We supply plumbing merchants and heating contractors, and want our own 1 inch ball valve for shutting off water pipes in buildings. Fitters install it in plant rooms and ducts, often in place of an old valve.

1. Volume is 200,000 a year. The aim is a works cost of 5 euros each, packed.
2. Both ends screw onto male pipe: G1 female to ISO 228-1, in line, with at least 13 mm of full thread.
3. Overall length is at most 75 mm and mass at most 500 g.
4. Each end can be held with an adjustable spanner that opens to 42 mm. There is often little room to swing it.
5. The open passage is at least 18 mm across. Water may come from either side.
6. It holds cold water at 25 bar, with a shell test at 1.5 times that, and heating water up to 110 °C at 6 bar. Shut, it must also be tight at low pressure.
7. A quarter turn of the handle works it: along the pipe is open, clockwise is shut. Solid stops hold both positions within 5 degrees, and the handle stays where it is left.
8. One hand turns it with no more than 60 N. The same 60 N against a stop does no damage.
9. The handle reaches at most 120 mm from its turning axis and 65 mm above the pipe's axis. A gloved hand needs 30 mm between the handle and a 34 mm pipe.
10. Pressure must not be able to drive the spindle out, even with the handle off. A weep at the spindle can be cured with a spanner, without draining the pipe.
11. The outside must stand up to condensation in damp rooms.

**Design reasoning**

**What the numbers ask for**

The shell test is 37.5 bar, or 3.75 MPa. A hand pulling with 60 N near the handle's tip, 100 mm out, puts 6 N m into the spindle and the stops, so every piece in that path must bear 6 N m. The cost aim makes brass weight and cutting time the things to save.

**Getting a large enough ball inside**

The cheapest shell is one piece, with the ball put in through a port and held by a screwed ring. That ring's thread must lie inside the port's 30.4 mm core. At M30 x 1.5 its crests leave 28.4 mm for the ball, and in the proportions used here the bore would be 17.5 mm, short of the 18 asked.

I split the shell instead into a body and an end cap, joined by an M39 x 1.5 thread that lets a 34 mm ball through. The thread lies round the seat, not in line behind it. Set between seat and port, where there is now 1.5 mm, its 9.5 mm of tapped depth would lengthen the valve from 66 to 74 mm and use up nearly all of the limit.

The bore is 21 mm. A full 25 mm bore would need a ball of about 40 mm and a body of about 49 mm instead of 43. That is brass the brief does not call for.

**Two seats and a ball that floats**

The ball is carried only by two PTFE seats, whose pocket floors are 28 mm apart. The cap's shoulder bottoms on the body, so machined depths set the squeeze and not the fitter's feel: 0.1 mm on each seat, 0.05 to 0.15 over the tolerances. That squeeze seals at low pressure.

At 25 bar the shut ball is pushed onto the downstream seat with 2.5 MPa x π/4 x 23² = 1.04 kN, which tightens the seal from either side. The ball's slot is square to its bore, so it lies along the pipe when shut and leaves the ball free to slide.

Each seat touches the ball on a narrow land, and its back is dished so that the lip bends. A solid ring touching over its whole face would need more torque for the same squeeze.

**A spindle that goes in from inside**

A stem fitted from outside would need a retainer that someone can remove. This one enters through the chamber, and its 13 mm collar cannot pass the 10 mm neck bore. At 25 bar it pushes outward with 2.5 x π/4 x 10² = 196 N, taken by a PTFE thrust washer. The stem is 37 mm long and just stands upright in the 37.6 mm chamber.

An O-ring alone cannot be tightened, and packing alone depends on being tightened well. I use both. The O-ring is squeezed 20 % (a 1.5 mm cord in a 1.2 mm gap). It is EPDM, since nitrile ages quickly in water at 110 °C. Above it, a gland nut presses a PTFE packing ring, with 1.3 mm of travel in hand.

The stem is free-cutting brass. At 6 N m the O-ring groove, 7.6 mm across, sees 16 x 6000/(π x 7.6³) = 70 MPa in shear. The two-flat key, taken as a 6 x 9 mm rectangle, sees about 80. The bar yields at roughly 180 in shear.

**Room for a glove, and two stops from one tab**

A straight lever at the stem's shoulder would leave only about 20 mm over the pipe. Raising the neck would cost brass, so the lever is cranked up 15.5 mm and leaves 36 mm. It is 3 mm steel strip, 18 mm wide along the handle, cheaper than forged brass or stainless, with a soft PVC grip.

A tab bent straight down from the lever, 45 degrees off its length, serves both stops: one edge lands in a notched lug on the body when open, the other edge in the opposite lug when shut. No separate stop piece is needed. At 6 N m the tab presses with about 6000/12.2 = 490 N. The lugs are 8 mm wide and reach 16 mm from the stem's axis, so the tab bears on about 2.4 x 2.9 = 7 mm², at 490/7 = 70 MPa. Lugs 6 mm wide that reach 15 mm would leave it less than 3 mm², at about 190 MPa, and the brass might mark: forged, it yields at about 150.

**Forging the shell**

At 200,000 a year, dies pay. Turned from solid bar, the cap alone would start at about 300 g (35 cm³ x 8.4 g), most of it lost as chips. Body and cap are hot forged in brass CW617N, with dies closing along the pipe so that both ends are hollowed. This asks for 1.5 degrees of draft on band and barrel and 1 degree on the flats. It also means that the body's waist cannot be forged and has to be machined.

The spanner ends have eight flats, 38 mm at the root. A new grip comes every 45 degrees, and the corners stay inside the 42.8 mm band, where a hexagon's would reach 43.9.

The thinnest wall round the chamber and cap thread is 1.9 mm, just inside the thread's mouth. At the shell test its hoop stress is 3.75 x 19.5/1.9 = 38 MPa, low for forged brass.

Both forgings are nickel plated before their sealing faces are cut, so no masks are needed and plating does not alter the seat depths.

**The smaller pieces**

- Ball: turned from thick brass tube, slotted, polished, nickel and chrome plated.
- Seats, packing and thrust washer: turned from PTFE tube.
- Stem and gland nut: turned from round and hexagon bar, nickel plated.
- Lever: pierced, trimmed and bent in a progressive die, then zinc plated. The grip is moulded over it.
- Bought: the 7.5 x 1.5 O-ring and an M8 nylon-insert lock nut.

**Putting it together**

1. Press one seat into the body.
2. Put washer and greased O-ring on the stem. Pass it in through the large mouth and up the neck, where a 30 degree lead-in takes the O-ring.
3. With the tang along the pipe, slide the ball onto it, then turn it open.
4. Press the other seat into the cap, wet the thread with anaerobic sealant and screw the cap to its shoulder.
5. Add packing and gland nut, then the lever with its grip, then the lock nut.
6. Test with air under water, half open for the shell and shut for the seats.

**Check against the brief**

1. Cost: not costed. Hollow forgings, the strip lever and the bent stop tab serve it. Brass, machining, plating, assembly and packing have to be priced against the 5 euros before release.
2. Ports: met, G1 with 14.4 mm of full thread behind the mouth's chamfer.
3. Length and mass: met, 66 mm and 427 g.
4. Spanner: met, 38 mm at most.
5. Passage: met, 21 mm, sealing from either side.
6. Pressure: the shell is met by calculation, with 38 MPa at the shell test against a yield of about 150. Seat tightness is to be tested, above all hot, since PTFE bears less then. I estimate that of about 900 N on each new seat, 570 N remains after a first shut-off at 25 bar.
7. Travel: 90 degrees as drawn. Forged notches and a bent tab may put a stop about 3 degrees out, to be tested. The sphere covers the whole seat land up to 6.5 degrees of error, and play in key and slot uses just under 2. Together with the 3 that is nearly all of the 5 allowed, so this limit isn't shown to be met: closer tolerances for notches and tab have to be worked out first. Seat and packing friction, about 2.4 N m, hold the handle, whose weight turns it with less than 0.1.
8. Force: to be tested. I estimate 28 N, and 51 N with the tightest seats, pulling at 90 mm. The stops are met by calculation only as drawn: the tab bears flat on its notch at 70 MPa, and the forged brass yields at about 150. A stop 3 degrees out would catch the tab on an edge. That contact is still to be calculated, and the notch tried at 6 N m.
9. Handle: met, 108 mm reach, 59 mm height, and 36 mm over the pipe under the level part, 34 where the pipe enters the valve.
10. Spindle: met, by the collar and the gland nut.
11. Condensation: nickel on the brass and zinc on the lever, to be tested. So is the soft grip on a valve at 110 °C.

One danger remains. A spanner on the far end while a pipe is screwed in loads the cap's thread, which only sealant locks. The fitter must hold the end nearest the pipe. When a pipe is unscrewed, the same slip can undo the cap and let out water under pressure, at up to 110 °C. Before release the cap needs a lock stronger than the torque that frees a tight pipe, to be tested cold and at 110 °C. This need is missed so far: that torque has to be measured, and a lock worked out that spares the 1.9 mm wall round the thread and opens no leak. The model does not yet have this lock.

design.py (build123d, millimetres) builds the pieces and their assembly, and ends with product, the parts list, where each made piece names the folder of its shop programs. Its other words: bodies: what moves as one, the first standing still; joins: how the copies of a body hold; joints: a tree, each at 0 in the pose drawn; holds_by: the pair that keeps a setting, or hand, or load; stops: copies that meet at the end of a range; order: each copy with the way it comes from, and how far; show: about six seconds of the product at work; stands: false if it is held, hung or bolted down; mounted: what a wall, door or bench holds; yearly: how many are made in a year; spec: the ratings, loads, sizes and flows of such a product; turn: leaves its place by turning; tolerances: datums, sizes and fits that matter, by piece.

FILE: design.py
"""Two-piece brass ball valve, G1 female, PN25. The pipe runs along X and the stem along Z; sizes count from the ball's centre."""
from math import cos, radians, sin, sqrt, tan

from build123d import *


# Ports: G1 female to ISO 228-1
PORT_D, PORT_CORE, PORT_PITCH = 33.249, 30.4, 2.309
END_X = 33
PORT_THREAD = 15
PORT_DEPTH = 17.5  # with the thread's run-out
PORT_MOUTH = 34.4
FLATS, FLAT_COUNT, CORNER_R = 38, 8, 2
END_FACE_D, END_BEVEL = 37, 30
FLAT_DRAFT = 1  # slight, so that a spanner grips the whole flat

# Ball and seats
BORE = 21
BALL_D, BALL_END, BALL_EDGE_R = 34, 13, 0.6
SLOT_W, SLOT_Z = 5.5, 13
SEAT_D, SEAT_BORE, SEAT_T = 28, 21.5, 3
SEAT_LAND_D, SEAT_FACE_D = 23, 27  # the ball bears on a narrow land, and a cone falls away outside it
SEAT_HEEL_D, SEAT_DISH = 26.5, 0.2  # the back is dished inside its heel, so that the lip springs
SEAT_X = 14  # floor of each seat pocket
SEAT_SQUEEZE, SEAT_SINK = 0.1, 0.04  # a free seat is so much longer than its room, and so much of that lies at its back
SEAT_TIGHT = 0.08  # on the pocket's diameter
POCKET_X = 11.5  # mouth of each seat pocket
BREAK = 0.3  # on hidden edges

# Body
JOINT_X, BAND_D = -17, 42.8
SKIN_DRAFT = 1.5  # of band and barrel, each way from the neck
STEP_X, STEP_L, BLEND = -5.7, 1.4, 1
BARREL_END, BARREL_D = 12, 41.2
WAIST_X, WAIST_END, WAIST_D, FLATS_X = 13, 17, 36.4, 20
RIB_D, RIB_ANGLE, RIB_COUNT = 37.8, 25, 4
RIB_FLANK_R = 5  # waist and ribs are cut, since the dies part across the pipe to hollow both ends
NECK_D, NECK_Z, NECK_BLEND = 17.5, 31, 2
PAD_R, PAD_Z, PAD_SLOPE, PAD_SPREAD = 12.3, 16, 20, 3  # the band runs on round the neck's foot
LUG_W, LUG_Y, LUG_R, LUG_DRAFT = 8, 16, 0.7, 3  # broad enough for the stop tab to bear on about 7 mm2
LUG_Z, LUG_TOP, LUG_SLOPE = 23.7, 29.2, 6
NOTCH_ROOM = 0.8  # behind the stop tab, whose edge lands flat in a notch of the lug
CHAMBER_D = 37.6
JOINT_D, JOINT_PITCH, JOINT_THREAD = 39, 1.5, 9.5  # M39 x 1.5
SPOT_D, SPOT_Z = 13.5, 19  # seat of the thrust washer
RING_LEAD = 0.75  # lead-in for the O-ring, at 30 degrees
BOX_D, BOX_Z, BOX_LEAD = 12.6, 22.7, 0.15  # plain stuffing box, smaller than the thread's core
GLAND_D, GLAND_PITCH, GLAND_TAPPED = 14, 1, 3.5  # M14 x 1
UNDERCUT_D, UNDERCUT_W = 14.2, 1.8  # takes the tap's lead, and the gland's thread as it is drawn up

# End cap
FLANGE_X, RIM_W = -20.5, 2.2
CAP_TURN = -8  # its flats stand where the shoulder bottoms
SPIGOT_L, RELIEF_D, RELIEF_W = 8.5, 37, 2.5

# Stem and its seals
STEM_D, STEM_PLAY = 10, 0.06
STEM_TOP, STEM_BEVEL = 50.3, 0.8
KEY_D, KEY_H, STEM_FLATS = 9.7, 2.8, 6  # plain, two-flat key in the lever's hole
NUT_D, NUT_PITCH = 8, 1.25
RUN_OUT_D, RUN_OUT_W = 6.4, 1.6  # between key and thread
COLLAR_D, COLLAR_T, WASHER_T = 13, 1.2, 0.8
TANG_Z, TANG_PLAY = 13.3, 0.15  # the tang is as broad as the collar
RING_BORE, RING_CORD = 7.5, 1.5
GROOVE_Z, GROOVE_W, GROOVE_D = 21, 2, 7.6  # squeezes the cord by 20 %
PACKING_T, PACKING_SQUEEZE = 2.2, 0.03  # as fitted, and what it is larger on each face that it seals
GLAND_AF, GLAND_NECK, GLAND_HEAD = 14, 1.6, 4
NOSE_D, NOSE_L = 12.5, 1.9  # the gland's plain nose follows the packing down its box
GLAND_SHANK, GLAND_BORE, GLAND_TOP_D = 7, 10.1, 13.5

# Lever, grip and lock nut
LEVER_Z, STRIP_T, LEVER_W = 39, 3, 18
REACH, TIP_R = 106.5, 7
CRANK_X, CRANK_ANGLE, CRANK_RISE, CRANK_R = 15.5, 40, 15.5, 7
HEEL_X, HEEL_R = -7, 4
TAB_ANGLE, TAB_W, TAB_AT, TAB_Z, TAB_R = 225, 15.5, 11, 25.5, 0.8  # the stop tab's bearing, width, inner face, lower edge and corners
TAB_BEND_R = 3  # a tighter bend cracks the strip
HOLE_PLAY = 0.15
GRIP_X, GRIP_WALL, GRIP_R, GRIP_LIP_R = 23.5, 1.5, 2.5, 0.8
NUT_AF, NUT_H, NUT_HEX, NUT_CORNER = 13, 8, 5.5, 3.2  # DIN 985 M8
CROWN_D, CROWN_R, CROWN_MOUTH = 12.8, 1.3, 10
NYLON_D, NYLON_Z, NYLON_T = 11, 6, 1.5  # under the crown's rolled lip
NUT_TURN = 12  # where the hexagons of lock nut and gland nut come to stand

LEAN = tan(radians(SKIN_DRAFT))
AXIS_Z = BAND_D / 2 + (STEP_X - JOINT_X) * LEAN  # the band's largest radius
SHANK_D = STEM_D - STEM_PLAY
COLLAR_TOP = SPOT_Z - WASHER_T
UNDERCUT_Z = NECK_Z - GLAND_TAPPED - UNDERCUT_W
GLAND_Z = BOX_Z + PACKING_T
NUT_Z = LEVER_Z + STRIP_T
STEM_DROP = (STEM_TOP + TANG_Z) / 2  # lowered so far, the stem passes upright through the chamber's mouth
CRANK_RUN = CRANK_RISE / tan(radians(CRANK_ANGLE))
CORNERS_R = FLATS / 2 / cos(radians(180 / FLAT_COUNT))
QUARTER_TURN = {"at": [0, 0, AXIS_Z], "axis": [0, 0, -1], "angle": 90}


def port(side):
    """(x, radius) of a port's wall, from the passage out to its mouth."""
    lead = (PORT_MOUTH - PORT_D) / 2
    wall = [(END_X - PORT_DEPTH, BORE), (END_X - PORT_DEPTH, PORT_CORE), (END_X - PORT_THREAD, PORT_CORE),
            (END_X - PORT_THREAD, PORT_D), (END_X - lead, PORT_D), (END_X, PORT_MOUTH)]
    return [(side * x, d / 2) for x, d in wall]


def end_bevel(side):
    """(x, radius) of the ring that is turned off the corners of a spanner end."""
    out = BAND_D / 2
    back = (out - END_FACE_D / 2) * tan(radians(END_BEVEL))
    return [(side * END_X, END_FACE_D / 2), (side * (END_X - back), out), (side * END_X, out)]


def make_flats(root, start, end):
    """A spanner end between two places along X. It measures FLATS at root, and narrows away from the ball."""
    with BuildPart() as flats:
        with BuildSketch(Plane.YZ.offset(start)):
            RegularPolygon(FLATS / 2 + abs(root - start) * tan(radians(FLAT_DRAFT)), FLAT_COUNT, major_radius=False)
        extrude(amount=end - start, taper=FLAT_DRAFT)
        fillet(flats.edges().filter_by(Plane.YZ, reverse=True), CORNER_R)
    return flats.part


def make_lug():
    with BuildPart() as lug:
        with BuildSketch(Plane.YZ):
            Polygon((0, LUG_Z), (0, LUG_TOP + LUG_Y * tan(radians(LUG_SLOPE))), (-LUG_Y, LUG_TOP), (-LUG_Y, LUG_Z), align=None)
        extrude(amount=LUG_W / 2, taper=LUG_DRAFT)
        fillet(lug.edges().filter_by(lambda e: e.center().X > 1 and e.center().Y < -1), LUG_R)
        mirror(about=Plane.YZ)
        with BuildSketch(Plane.XY.rotated((0, 0, TAB_ANGLE))):  # notch for the stop tab
            with Locations((TAB_AT - NOTCH_ROOM, 0)):
                RectangleRounded(TAB_AT, TAB_W, LUG_R, align=(Align.MIN, Align.CENTER))
        extrude(amount=NECK_Z, mode=Mode.SUBTRACT)
    return lug.part


def make_body_skin(stock=0):
    """The body's forged outside, with stock on its three end faces."""
    with BuildPart() as barrel_room:
        with BuildSketch() as section:
            Polygon((STEP_X, AXIS_Z), (STEP_X + STEP_L, BARREL_D / 2 + (BARREL_END - STEP_X - STEP_L) * LEAN),
                    (WAIST_X, BARREL_D / 2 - (WAIST_X - BARREL_END) * LEAN), (WAIST_X, AXIS_Z + 1), (STEP_X, AXIS_Z + 1), align=None)
            fillet(section.vertices().sort_by(Axis.Y)[1], BLEND)
        revolve(axis=Axis.X)
        with BuildSketch(Plane.XY.offset(PAD_Z)):
            Circle(PAD_R)
            Trapezoid(2 * PAD_R * (1 + tan(radians(PAD_SPREAD))), PAD_R, 90 - PAD_SPREAD, rotation=-90, align=(Align.CENTER, Align.MAX))
        extrude(amount=LUG_Z - PAD_Z, taper=PAD_SLOPE, mode=Mode.SUBTRACT)
    lug = make_lug()
    with BuildPart() as skin:
        with BuildSketch():
            crest = BAND_D / 2 - JOINT_X * LEAN
            Polygon((JOINT_X - stock, 0), (WAIST_X, 0), (WAIST_X, crest - WAIST_X * LEAN), (0, crest), (JOINT_X - stock, BAND_D / 2 - stock * LEAN), align=None)
        revolve(axis=Axis.X)
        with BuildSketch():
            Circle(NECK_D / 2)
        extrude(amount=NECK_Z + stock)
        fillet([e for e in skin.edges(Select.NEW) if e.center().Z < NECK_Z - 1], NECK_BLEND)
        add(barrel_room, mode=Mode.SUBTRACT)
        add([lug, lug.mirror(Plane.XZ), make_flats(FLATS_X, WAIST_X, END_X + stock)])
    return skin.part


def waist():
    """(x, radius) of the turned waist, from the flats to the barrel."""
    return [(FLATS_X, CORNERS_R), (WAIST_END, RIB_D / 2), (WAIST_X, RIB_D / 2), (BARREL_END, BARREL_D / 2), (BARREL_END - BLEND, BARREL_D / 2 + BLEND * LEAN)]


def make_body():
    cone = (CHAMBER_D - SEAT_D) / 2
    with BuildPart() as body:
        add(make_body_skin())
        with BuildSketch() as groove:
            Polygon(*waist(), (BARREL_END, BAND_D / 2), align=None)
            fillet(groove.vertices().sort_by_distance((BARREL_END, BARREL_D / 2))[0], BLEND)
        revolve(axis=Axis.X, mode=Mode.SUBTRACT)
        with BuildSketch(Plane.YZ.offset(WAIST_X)):  # panels between the ribs
            with PolarLocations(0, RIB_COUNT):
                SlotArc(Edge.make_circle(WAIST_D / 2 + RIB_FLANK_R, start_angle=RIB_ANGLE / 2, end_angle=360 / RIB_COUNT - RIB_ANGLE / 2), 2 * RIB_FLANK_R)
        extrude(amount=WAIST_END - WAIST_X, mode=Mode.SUBTRACT)
        with BuildSketch():
            Polygon((JOINT_X, 0), (JOINT_X, JOINT_D / 2 + BREAK), (JOINT_X + BREAK, JOINT_D / 2), (JOINT_X + JOINT_THREAD, JOINT_D / 2),
                    (JOINT_X + JOINT_THREAD, CHAMBER_D / 2), (POCKET_X - cone, CHAMBER_D / 2), (POCKET_X, SEAT_D / 2), (SEAT_X, SEAT_D / 2),
                    (SEAT_X, BORE / 2), *port(1), (END_X, 0), align=None)
            Polygon(*end_bevel(1), align=None)
        revolve(axis=Axis.X, mode=Mode.SUBTRACT)
        with BuildSketch(Plane.XZ):
            Polygon((0, 0), (SPOT_D / 2, 0), (SPOT_D / 2, SPOT_Z), (STEM_D / 2 + RING_LEAD * tan(radians(30)), SPOT_Z), (STEM_D / 2, SPOT_Z + RING_LEAD),
                    (STEM_D / 2, BOX_Z), (BOX_D / 2, BOX_Z), (BOX_D / 2, UNDERCUT_Z - BOX_LEAD), (BOX_D / 2 + BOX_LEAD, UNDERCUT_Z),
                    (UNDERCUT_D / 2, UNDERCUT_Z), (UNDERCUT_D / 2, NECK_Z - GLAND_TAPPED), (GLAND_D / 2, NECK_Z - GLAND_TAPPED),
                    (GLAND_D / 2, NECK_Z), (0, NECK_Z), align=None)
        revolve(axis=Axis.Z, mode=Mode.SUBTRACT)
    return body.part


def make_end_cap():
    tip = JOINT_X + SPIGOT_L
    lead = (JOINT_D - RELIEF_D) / 2
    with BuildPart() as cap:
        add(make_flats(FLANGE_X, FLANGE_X, -END_X))
        with BuildSketch():
            Polygon((FLANGE_X, 0), (tip, 0), (tip, RELIEF_D / 2), (tip - lead, JOINT_D / 2), (JOINT_X + RELIEF_W, JOINT_D / 2),
                    (JOINT_X + RELIEF_W, RELIEF_D / 2), (JOINT_X, RELIEF_D / 2), (JOINT_X, BAND_D / 2), (JOINT_X - RIM_W, BAND_D / 2),
                    (FLANGE_X, CORNERS_R), align=None)
        revolve(axis=Axis.X)
        with BuildSketch():
            Polygon((tip, 0), (tip, SEAT_D / 2 + POCKET_X + tip), (-POCKET_X, SEAT_D / 2), (-SEAT_X, SEAT_D / 2), (-SEAT_X, BORE / 2),
                    *port(-1), (-END_X, 0), align=None)
        revolve(axis=Axis.X, mode=Mode.SUBTRACT)
        with BuildSketch():
            Polygon(*end_bevel(-1), align=None)
        revolve(axis=Axis.X, mode=Mode.SUBTRACT)
    return cap.part


def make_ball():
    with BuildPart() as ball:
        with BuildSketch() as section:
            Circle(BALL_D / 2)
            with Locations((0, BORE / 2)):
                Rectangle(2 * BALL_END, BALL_D, align=(Align.CENTER, Align.MIN), mode=Mode.INTERSECT)
            fillet(section.vertices().group_by(Axis.Y)[1], BALL_EDGE_R)
        revolve(axis=Axis.X)
        with Locations((0, 0, SLOT_Z)):  # square to the bore, so that the shut ball floats onto its seat
            Box(SLOT_W, BALL_D, BALL_D, align=(Align.CENTER, Align.CENTER, Align.MIN), mode=Mode.SUBTRACT)
    return ball.part


def seat_height(d):
    """How high a free seat's spherical land stands over its heel, at that diameter."""
    return SEAT_X + SEAT_SQUEEZE - sqrt(BALL_D ** 2 - d ** 2) / 2


def make_seat():
    """At its free size, with its heel on z = 0."""
    outside, land = (SEAT_D + SEAT_TIGHT) / 2, seat_height(SEAT_LAND_D)
    with BuildPart() as seat:
        with BuildSketch(Plane.XZ):
            Polygon((SEAT_BORE / 2, SEAT_DISH), (SEAT_HEEL_D / 2, 0), (outside - BREAK, 0), (outside, BREAK), (outside, SEAT_T),
                    (SEAT_FACE_D / 2, SEAT_T), (SEAT_LAND_D / 2, land), (SEAT_BORE / 2, land), align=None)
            with Locations((0, SEAT_X + SEAT_SQUEEZE)):
                Circle(BALL_D / 2, mode=Mode.SUBTRACT)
        revolve(axis=Axis.Z)
    return seat.part


def make_stem():
    shank, top, head = SHANK_D / 2, NUT_D / 2, COLLAR_D / 2
    below, above, key_top = GROOVE_Z - GROOVE_W / 2, GROOVE_Z + GROOVE_W / 2, LEVER_Z + KEY_H
    with BuildPart() as stem:
        with BuildSketch(Plane.XZ):
            Polygon((0, TANG_Z), (head - BREAK, TANG_Z), (head, TANG_Z + BREAK), (head, COLLAR_TOP), (shank, COLLAR_TOP),
                    (shank, below), (GROOVE_D / 2, below), (GROOVE_D / 2, above), (shank, above), (shank, LEVER_Z - BREAK),
                    (KEY_D / 2, LEVER_Z), (KEY_D / 2, key_top - BREAK), (KEY_D / 2 - BREAK, key_top), (RUN_OUT_D / 2, key_top),
                    (RUN_OUT_D / 2, key_top + RUN_OUT_W), (top, key_top + RUN_OUT_W), (top, STEM_TOP - STEM_BEVEL),
                    (top - STEM_BEVEL, STEM_TOP), (0, STEM_TOP), align=None)
        revolve(axis=Axis.Z)
        with BuildSketch(Plane.XY.offset(LEVER_Z)):  # flats that key the lever; it is clamped on the shoulders that they leave
            Circle(COLLAR_D)
            Rectangle(COLLAR_D, STEM_FLATS, mode=Mode.SUBTRACT)
        extrude(amount=STEM_TOP - LEVER_Z, mode=Mode.SUBTRACT)
        with BuildSketch(Plane.XY.offset(TANG_Z)):  # tang that drives the ball
            Circle(COLLAR_D)
            Rectangle(SLOT_W - TANG_PLAY, 2 * COLLAR_D, mode=Mode.SUBTRACT)
        extrude(amount=COLLAR_TOP - COLLAR_T - TANG_Z, mode=Mode.SUBTRACT)
    return stem.part


def make_thrust_washer():
    with BuildPart() as washer:
        with BuildSketch():
            Circle(COLLAR_D / 2)
            Circle(GLAND_BORE / 2, mode=Mode.SUBTRACT)
        extrude(amount=WASHER_T)
    return washer.part


def make_packing():
    """It lies wholly in the plain box. The gland nut, with over 1 mm of travel in hand, crushes it tighter than it is drawn."""
    with BuildPart() as packing:
        with BuildSketch():
            Circle(BOX_D / 2 + PACKING_SQUEEZE)
            Circle(SHANK_D / 2 - PACKING_SQUEEZE, mode=Mode.SUBTRACT)
        extrude(amount=PACKING_T + PACKING_SQUEEZE)
    return packing.part


def make_o_ring():
    with BuildPart() as ring:
        Torus((RING_BORE + RING_CORD) / 2, RING_CORD / 2)
    return ring.part


def make_gland_nut():
    head_z, nose = GLAND_SHANK + GLAND_NECK, NOSE_D / 2
    top, lead = head_z + GLAND_HEAD, (GLAND_D - NOSE_D) / 2
    with BuildPart() as gland:
        with BuildSketch(Plane.XY.offset(head_z)):
            RegularPolygon(GLAND_AF / 2, 6, major_radius=False)
        extrude(amount=GLAND_HEAD)
        with Locations((0, 0, top)):
            Cone(GLAND_TOP_D / 2 + GLAND_HEAD / tan(radians(END_BEVEL)), GLAND_TOP_D / 2, GLAND_HEAD,
                 align=(Align.CENTER, Align.CENTER, Align.MAX), mode=Mode.INTERSECT)
        with BuildSketch(Plane.XZ):
            Polygon((0, 0), (nose, 0), (nose, NOSE_L), (GLAND_D / 2, NOSE_L + lead), (GLAND_D / 2, GLAND_SHANK), (nose, GLAND_SHANK),
                    (nose, head_z), (0, head_z), align=None)
        revolve(axis=Axis.Z)
        Hole(GLAND_BORE / 2)
    return gland.part


def crank(wall=0):
    """Side view of the lever's strip in the XZ plane, thickened by wall. Its underside at the stem is z = 0."""
    half = STRIP_T / 2
    with BuildSketch(Plane.XZ) as side:
        with BuildLine():
            FilletPolyline((-LEVER_W, half), (CRANK_X, half), (CRANK_X + CRANK_RUN, half + CRANK_RISE), (REACH + LEVER_W, half + CRANK_RISE), radius=CRANK_R + half)
            offset(amount=half + wall)
        make_face()
    return side.sketch


def tab_point(out, across):
    """A place in the lever's plan, along and across the stop tab."""
    a = radians(TAB_ANGLE)
    return out * cos(a) - across * sin(a), out * sin(a) + across * cos(a)


def make_lever():
    root, half = TAB_AT - TAB_BEND_R, LEVER_W / 2
    with BuildPart() as lever:
        with BuildSketch() as plan:
            Polygon((REACH, -half), (REACH, half), (HEEL_X, half), tab_point(root, -TAB_W / 2), tab_point(root, TAB_W / 2),
                    (TAB_W / sqrt(2) - half, -half), align=None)
            fillet(plan.vertices().group_by(Axis.X)[-1], TIP_R)
            fillet(plan.vertices().sort_by_distance((HEEL_X, half))[0], HEEL_R)
        extrude(amount=STRIP_T + CRANK_RISE)
        extrude(crank(), amount=LEVER_W, both=True, mode=Mode.INTERSECT)
        with BuildSketch(Plane.XZ.rotated((0, 0, TAB_ANGLE))):  # stop tab
            with Locations((root, -TAB_BEND_R)):
                Circle(TAB_BEND_R + STRIP_T)
                Circle(TAB_BEND_R, mode=Mode.SUBTRACT)
                Rectangle(TAB_AT, TAB_AT, align=Align.MIN, mode=Mode.INTERSECT)
            with Locations((TAB_AT, TAB_Z - LEVER_Z)):
                Rectangle(STRIP_T, LEVER_Z - TAB_Z - TAB_BEND_R, align=Align.MIN)
        extrude(amount=TAB_W / 2, both=True)
        fillet(lever.edges().group_by(Axis.Z)[0].sort_by(SortBy.LENGTH)[:2], TAB_R)
        with BuildSketch():
            Circle((KEY_D + HOLE_PLAY) / 2)
            Rectangle(LEVER_W, STEM_FLATS + HOLE_PLAY, mode=Mode.INTERSECT)
        extrude(amount=STRIP_T, mode=Mode.SUBTRACT)
    return lever.part


def make_grip():
    with BuildPart() as grip:
        with BuildSketch():
            RectangleRounded(2 * (REACH + GRIP_WALL), LEVER_W + 2 * GRIP_WALL, TIP_R + GRIP_WALL)
        extrude(amount=2 * CRANK_RISE)
        extrude(crank(GRIP_WALL), amount=LEVER_W, both=True, mode=Mode.INTERSECT)
        split(bisect_by=Plane.YZ.offset(GRIP_X))
        mouth = grip.faces().sort_by(Axis.X)[0]
        broad = [f for f in grip.faces() if abs(f.normal_at().Z) > 0.5]
        sides = [e for f in grip.faces() if f not in broad and f != mouth for e in f.edges()]
        fillet([e for f in broad for e in f.edges() if e in sides], GRIP_R)
        fillet(grip.faces().sort_by(Axis.X)[0].edges(), GRIP_LIP_R)
        add(make_lever(), mode=Mode.SUBTRACT)
    return grip.part


def make_lock_nut():
    crown, corner, lip_z = CROWN_D / 2, NUT_AF / 2 + 1.1, NYLON_Z + NYLON_T
    with BuildPart() as nut:
        with BuildSketch():
            RegularPolygon(NUT_AF / 2, 6, major_radius=False)
        extrude(amount=NUT_H)
        with BuildSketch(Plane.XZ) as section:
            Polygon((NUT_D / 2, 0), (crown, 0), (corner, (corner - crown) * tan(radians(END_BEVEL))), (corner, NUT_CORNER),
                    (crown, NUT_HEX), (crown, NUT_H), (CROWN_MOUTH / 2, NUT_H), (CROWN_MOUTH / 2, lip_z), (NYLON_D / 2, lip_z),
                    (NYLON_D / 2, NYLON_Z), (NUT_D / 2, NYLON_Z), align=None)
            fillet(section.vertices().group_by(Axis.Y)[-1].sort_by(Axis.X)[-1], CROWN_R)
        revolve(axis=Axis.Z, mode=Mode.INTERSECT)
    return nut.part


def make_nylon_ring():
    with BuildPart() as ring:
        with BuildSketch(Plane.XY.offset(NYLON_Z)):
            Circle(NYLON_D / 2)
            Circle(NUT_D / 2, mode=Mode.SUBTRACT)
        extrude(amount=NYLON_T)
    return ring.part


def thread(male, d, pitch, start, end):
    return {"male": male, "d": d, "pitch": pitch, "from": start, "to": end}

if __name__ == "__main__":
    centre = Location((0, 0, AXIS_Z))
    seat = make_seat()
    assembly = Compound(children=[
        centre * make_body(),  # Body-1
        centre * Rot(X=CAP_TURN) * make_end_cap(),  # End cap-1
        centre * make_ball(),  # Ball-1
        centre * Location((SEAT_X + SEAT_SINK, 0, 0), (0, -90, 0)) * seat,  # Seat-1
        centre * Location((-SEAT_X - SEAT_SINK, 0, 0), (0, 90, 0)) * seat,  # Seat-2
        centre * make_stem(),  # Stem-1
        centre * Pos(Z=COLLAR_TOP) * make_thrust_washer(),  # Thrust washer-1
        centre * Pos(Z=GROOVE_Z) * make_o_ring(),  # O-ring-1
        centre * Pos(Z=BOX_Z) * make_packing(),  # Packing-1
        centre * Pos(Z=GLAND_Z) * Rot(Z=NUT_TURN) * make_gland_nut(),  # Gland nut-1
        centre * Pos(Z=LEVER_Z) * make_lever(),  # Lever-1
        centre * Pos(Z=LEVER_Z) * make_grip(),  # Grip-1
        centre * Pos(Z=NUT_Z) * Rot(Z=NUT_TURN) * make_lock_nut(),  # Lock nut-1
        centre * Pos(Z=NUT_Z) * make_nylon_ring(),  # Lock nut ring-1
    ])

product = {
    "name": "Brass ball valve G1 PN25",
    "yearly": 200000,
    "pieces": {
        # The cap is plated before it is cut, and the body before its chamber and neck are: those faces stay bare
        "Body": {"folder": "body", "material": "brass CW617N", "finish": "nickel", "inside": "brass", "threads": [
            thread(False, PORT_D, PORT_PITCH, [END_X, 0, 0], [END_X - PORT_THREAD, 0, 0]),
            thread(False, JOINT_D, JOINT_PITCH, [JOINT_X, 0, 0], [JOINT_X + JOINT_THREAD, 0, 0]),
            thread(False, GLAND_D, GLAND_PITCH, [0, 0, NECK_Z], [0, 0, NECK_Z - GLAND_TAPPED])]},
        "End cap": {"folder": "end_cap", "material": "brass CW617N", "finish": "nickel", "inside": "brass", "threads": [
            thread(False, PORT_D, PORT_PITCH, [-END_X, 0, 0], [PORT_THREAD - END_X, 0, 0]),
            thread(True, JOINT_D, JOINT_PITCH, [JOINT_X + SPIGOT_L, 0, 0], [JOINT_X + RELIEF_W, 0, 0])]},
        "Ball": {"folder": "ball", "material": "brass C360", "finish": "chrome"},
        "Seat": {"folder": "seat", "material": "PTFE", "finish": "white plastic"},
        "Stem": {"folder": "stem", "material": "brass C360", "finish": "nickel", "threads": [
            thread(True, NUT_D, NUT_PITCH, [0, 0, STEM_TOP], [0, 0, LEVER_Z + KEY_H + RUN_OUT_W])]},
        "Thrust washer": {"folder": "thrust_washer", "material": "PTFE", "finish": "white plastic"},
        "O-ring": {"bought": f"ORING {RING_BORE}x{RING_CORD}", "material": "rubber EPDM", "finish": "black rubber"},
        "Packing": {"folder": "packing", "material": "PTFE", "finish": "white plastic"},
        "Gland nut": {"folder": "gland_nut", "material": "brass C360", "finish": "nickel", "threads": [
            thread(True, GLAND_D, GLAND_PITCH, [0, 0, NOSE_L], [0, 0, GLAND_SHANK])]},
        "Lever": {"folder": "lever", "material": "structural steel S355", "finish": "zinc steel"},  # cold-forming strip S355MC
        "Grip": {"folder": "grip", "material": "PVC", "finish": "#f5161f plastic"},
        # One bought nut, listed as its steel shell and the nylon ring that is rolled into it
        "Lock nut": {"bought": "nylon-insert nut DIN 985 M8", "material": "steel", "finish": "nickel", "grams": 5, "threads": [
            thread(False, NUT_D, NUT_PITCH, [0, 0, 0], [0, 0, NYLON_Z])]},
        "Lock nut ring": {"bought": "nylon-insert nut DIN 985 M8", "material": "PA6", "finish": "#1c2a33 plastic", "grams": 0.1},
    },
    # The ball turns with the stem, but floats along its slot and lags by 0.7 degrees
    "bodies": {"housing": ["Body-1"],
               "spindle": ["Stem-1", "Ball-1", "O-ring-1", "Lever-1", "Grip-1", "Lock nut-1", "Lock nut ring-1"]},
    "joins": [["Grip-1", "Lever-1", "overmould"],
              ["Seat-1", "Body-1", "press"], ["Seat-2", "End cap-1", "press"],  # light fits for assembly; in use the ball keeps the seats in
              ["End cap-1", "Body-1", "glue"]],  # the thread carries the load, and anaerobic sealant seals and locks it
    "joints": [{"name": "lever", "type": "hinge", "on": "housing", "moves": "spindle", "at": [0, 0, AXIS_Z], "axis": [0, 0, -1],
                "range": [0, 90], "holds_by": ["Seat-1", "Ball-1"]}],  # both seats give about 2 N m, and the packing 0.4
    "stops": [{"joint": "lever", "at": at, "between": ["Lever-1", "Body-1"]} for at in (0, 90)],
    "order": [
        {"put": ["Body-1"]},
        {"put": ["Seat-1"], "from": [-1, 0, 0], "travel": 40},
        {"group": "stem", "steps": [{"put": ["Stem-1"]},
                                    {"put": ["Thrust washer-1"], "from": [0, 0, 1], "travel": 35},
                                    {"put": ["O-ring-1"], "from": [0, 0, 1], "travel": 32}]},
        {"put": ["@stem"], "turn": QUARTER_TURN, "path": [[0, 0, -STEM_DROP], [-35, 0, 0]]},  # with its tang along the pipe
        # The ball slides onto the tang in the shut position and is turned open; the stem turns with it, which the step leaves out
        {"put": ["Ball-1"], "turn": QUARTER_TURN, "from": [-1, 0, 0], "travel": 40},
        {"group": "cap", "steps": [{"put": ["End cap-1"]}, {"put": ["Seat-2"], "from": [1, 0, 0], "travel": 12}]},
        {"put": ["@cap"], "from": [-1, 0, 0], "travel": 20},  # screwed in to its shoulder
        {"put": ["Packing-1"], "from": [0, 0, 1], "travel": 30},
        {"put": ["Gland nut-1"], "from": [0, 0, 1], "travel": 28},
        # The grip is formed on the lever, and does not slide on
        {"group": "handle", "steps": [{"put": ["Lever-1"]}, {"put": ["Grip-1"], "from": [1, 0, 0], "travel": 90}]},
        {"put": ["@handle"], "from": [0, 0, 1], "travel": 28},
        {"put": ["Lock nut-1", "Lock nut ring-1"], "from": [0, 0, 1], "travel": 12},  # 6 N m at most, on the brass thread
    ],
    "show": [{"move": {"lever": 90}, "seconds": 2}, {"move": {"lever": 90}, "seconds": 1},
             {"move": {"lever": 0}, "seconds": 2}, {"move": {"lever": 0}, "seconds": 1}],
    "tolerances": {
        # Pocket depth, seat and ball set the squeeze of each seat: 0.05 to 0.15 at the worst
        "Body": {"datums": [[JOINT_X, 0, BAND_D / 2 - 1], [SEAT_X - 1, 0, SEAT_D / 2]], "features": [{"at": [SEAT_X, 0, SEAT_BORE / 2], "place": 0.02}]},
        "End cap": {"datums": [[JOINT_X, 0, BAND_D / 2 - 1], [1 - SEAT_X, 0, SEAT_D / 2]], "features": [{"at": [-SEAT_X, 0, SEAT_BORE / 2], "place": 0.02}]},
        # The seat's land is cut with its front face, and gauged over a master ball to the same band
        "Seat": {"datums": [[SEAT_HEEL_D / 2 + 0.1, 0, 0], [(SEAT_D + SEAT_TIGHT) / 2, 0, SEAT_T / 2]], "features": [{"at": [SEAT_D / 2 - 0.2, 0, SEAT_T], "place": 0.02}]},
        "Ball": {"general": "ISO 2768-fH"}},  # the sphere is held closer, to 34 +-0.015 as polished and plated
    "spec": {"size": [END_X + REACH + GRIP_WALL, 2 * AXIS_Z, AXIS_Z + NUT_Z + CRANK_RISE + GRIP_WALL], "grams": 427,
             "celsius": [-20, 120],  # the 25 bar hold for cold water, and PTFE seats bear less when hot
             "mates": [["Body-1", "G1"], ["End cap-1", "G1"]],
             "loads": [{"in": "Body-1", "bar": 25}, {"in": "End cap-1", "bar": 25}, {"joint": "lever", "newton_metres": 6}],
             "flows": [{"of": "water", "bar": 25, "in": [2 - END_X, 0, AXIS_Z], "out": [END_X - 2, 0, AXIS_Z],
                        "open": {"lever": 0}, "shut": {"lever": 90}, "bore": 20}]},
    "stands": False, "mounted": ["Body-1", "End cap-1"],  # each on its pipe
}
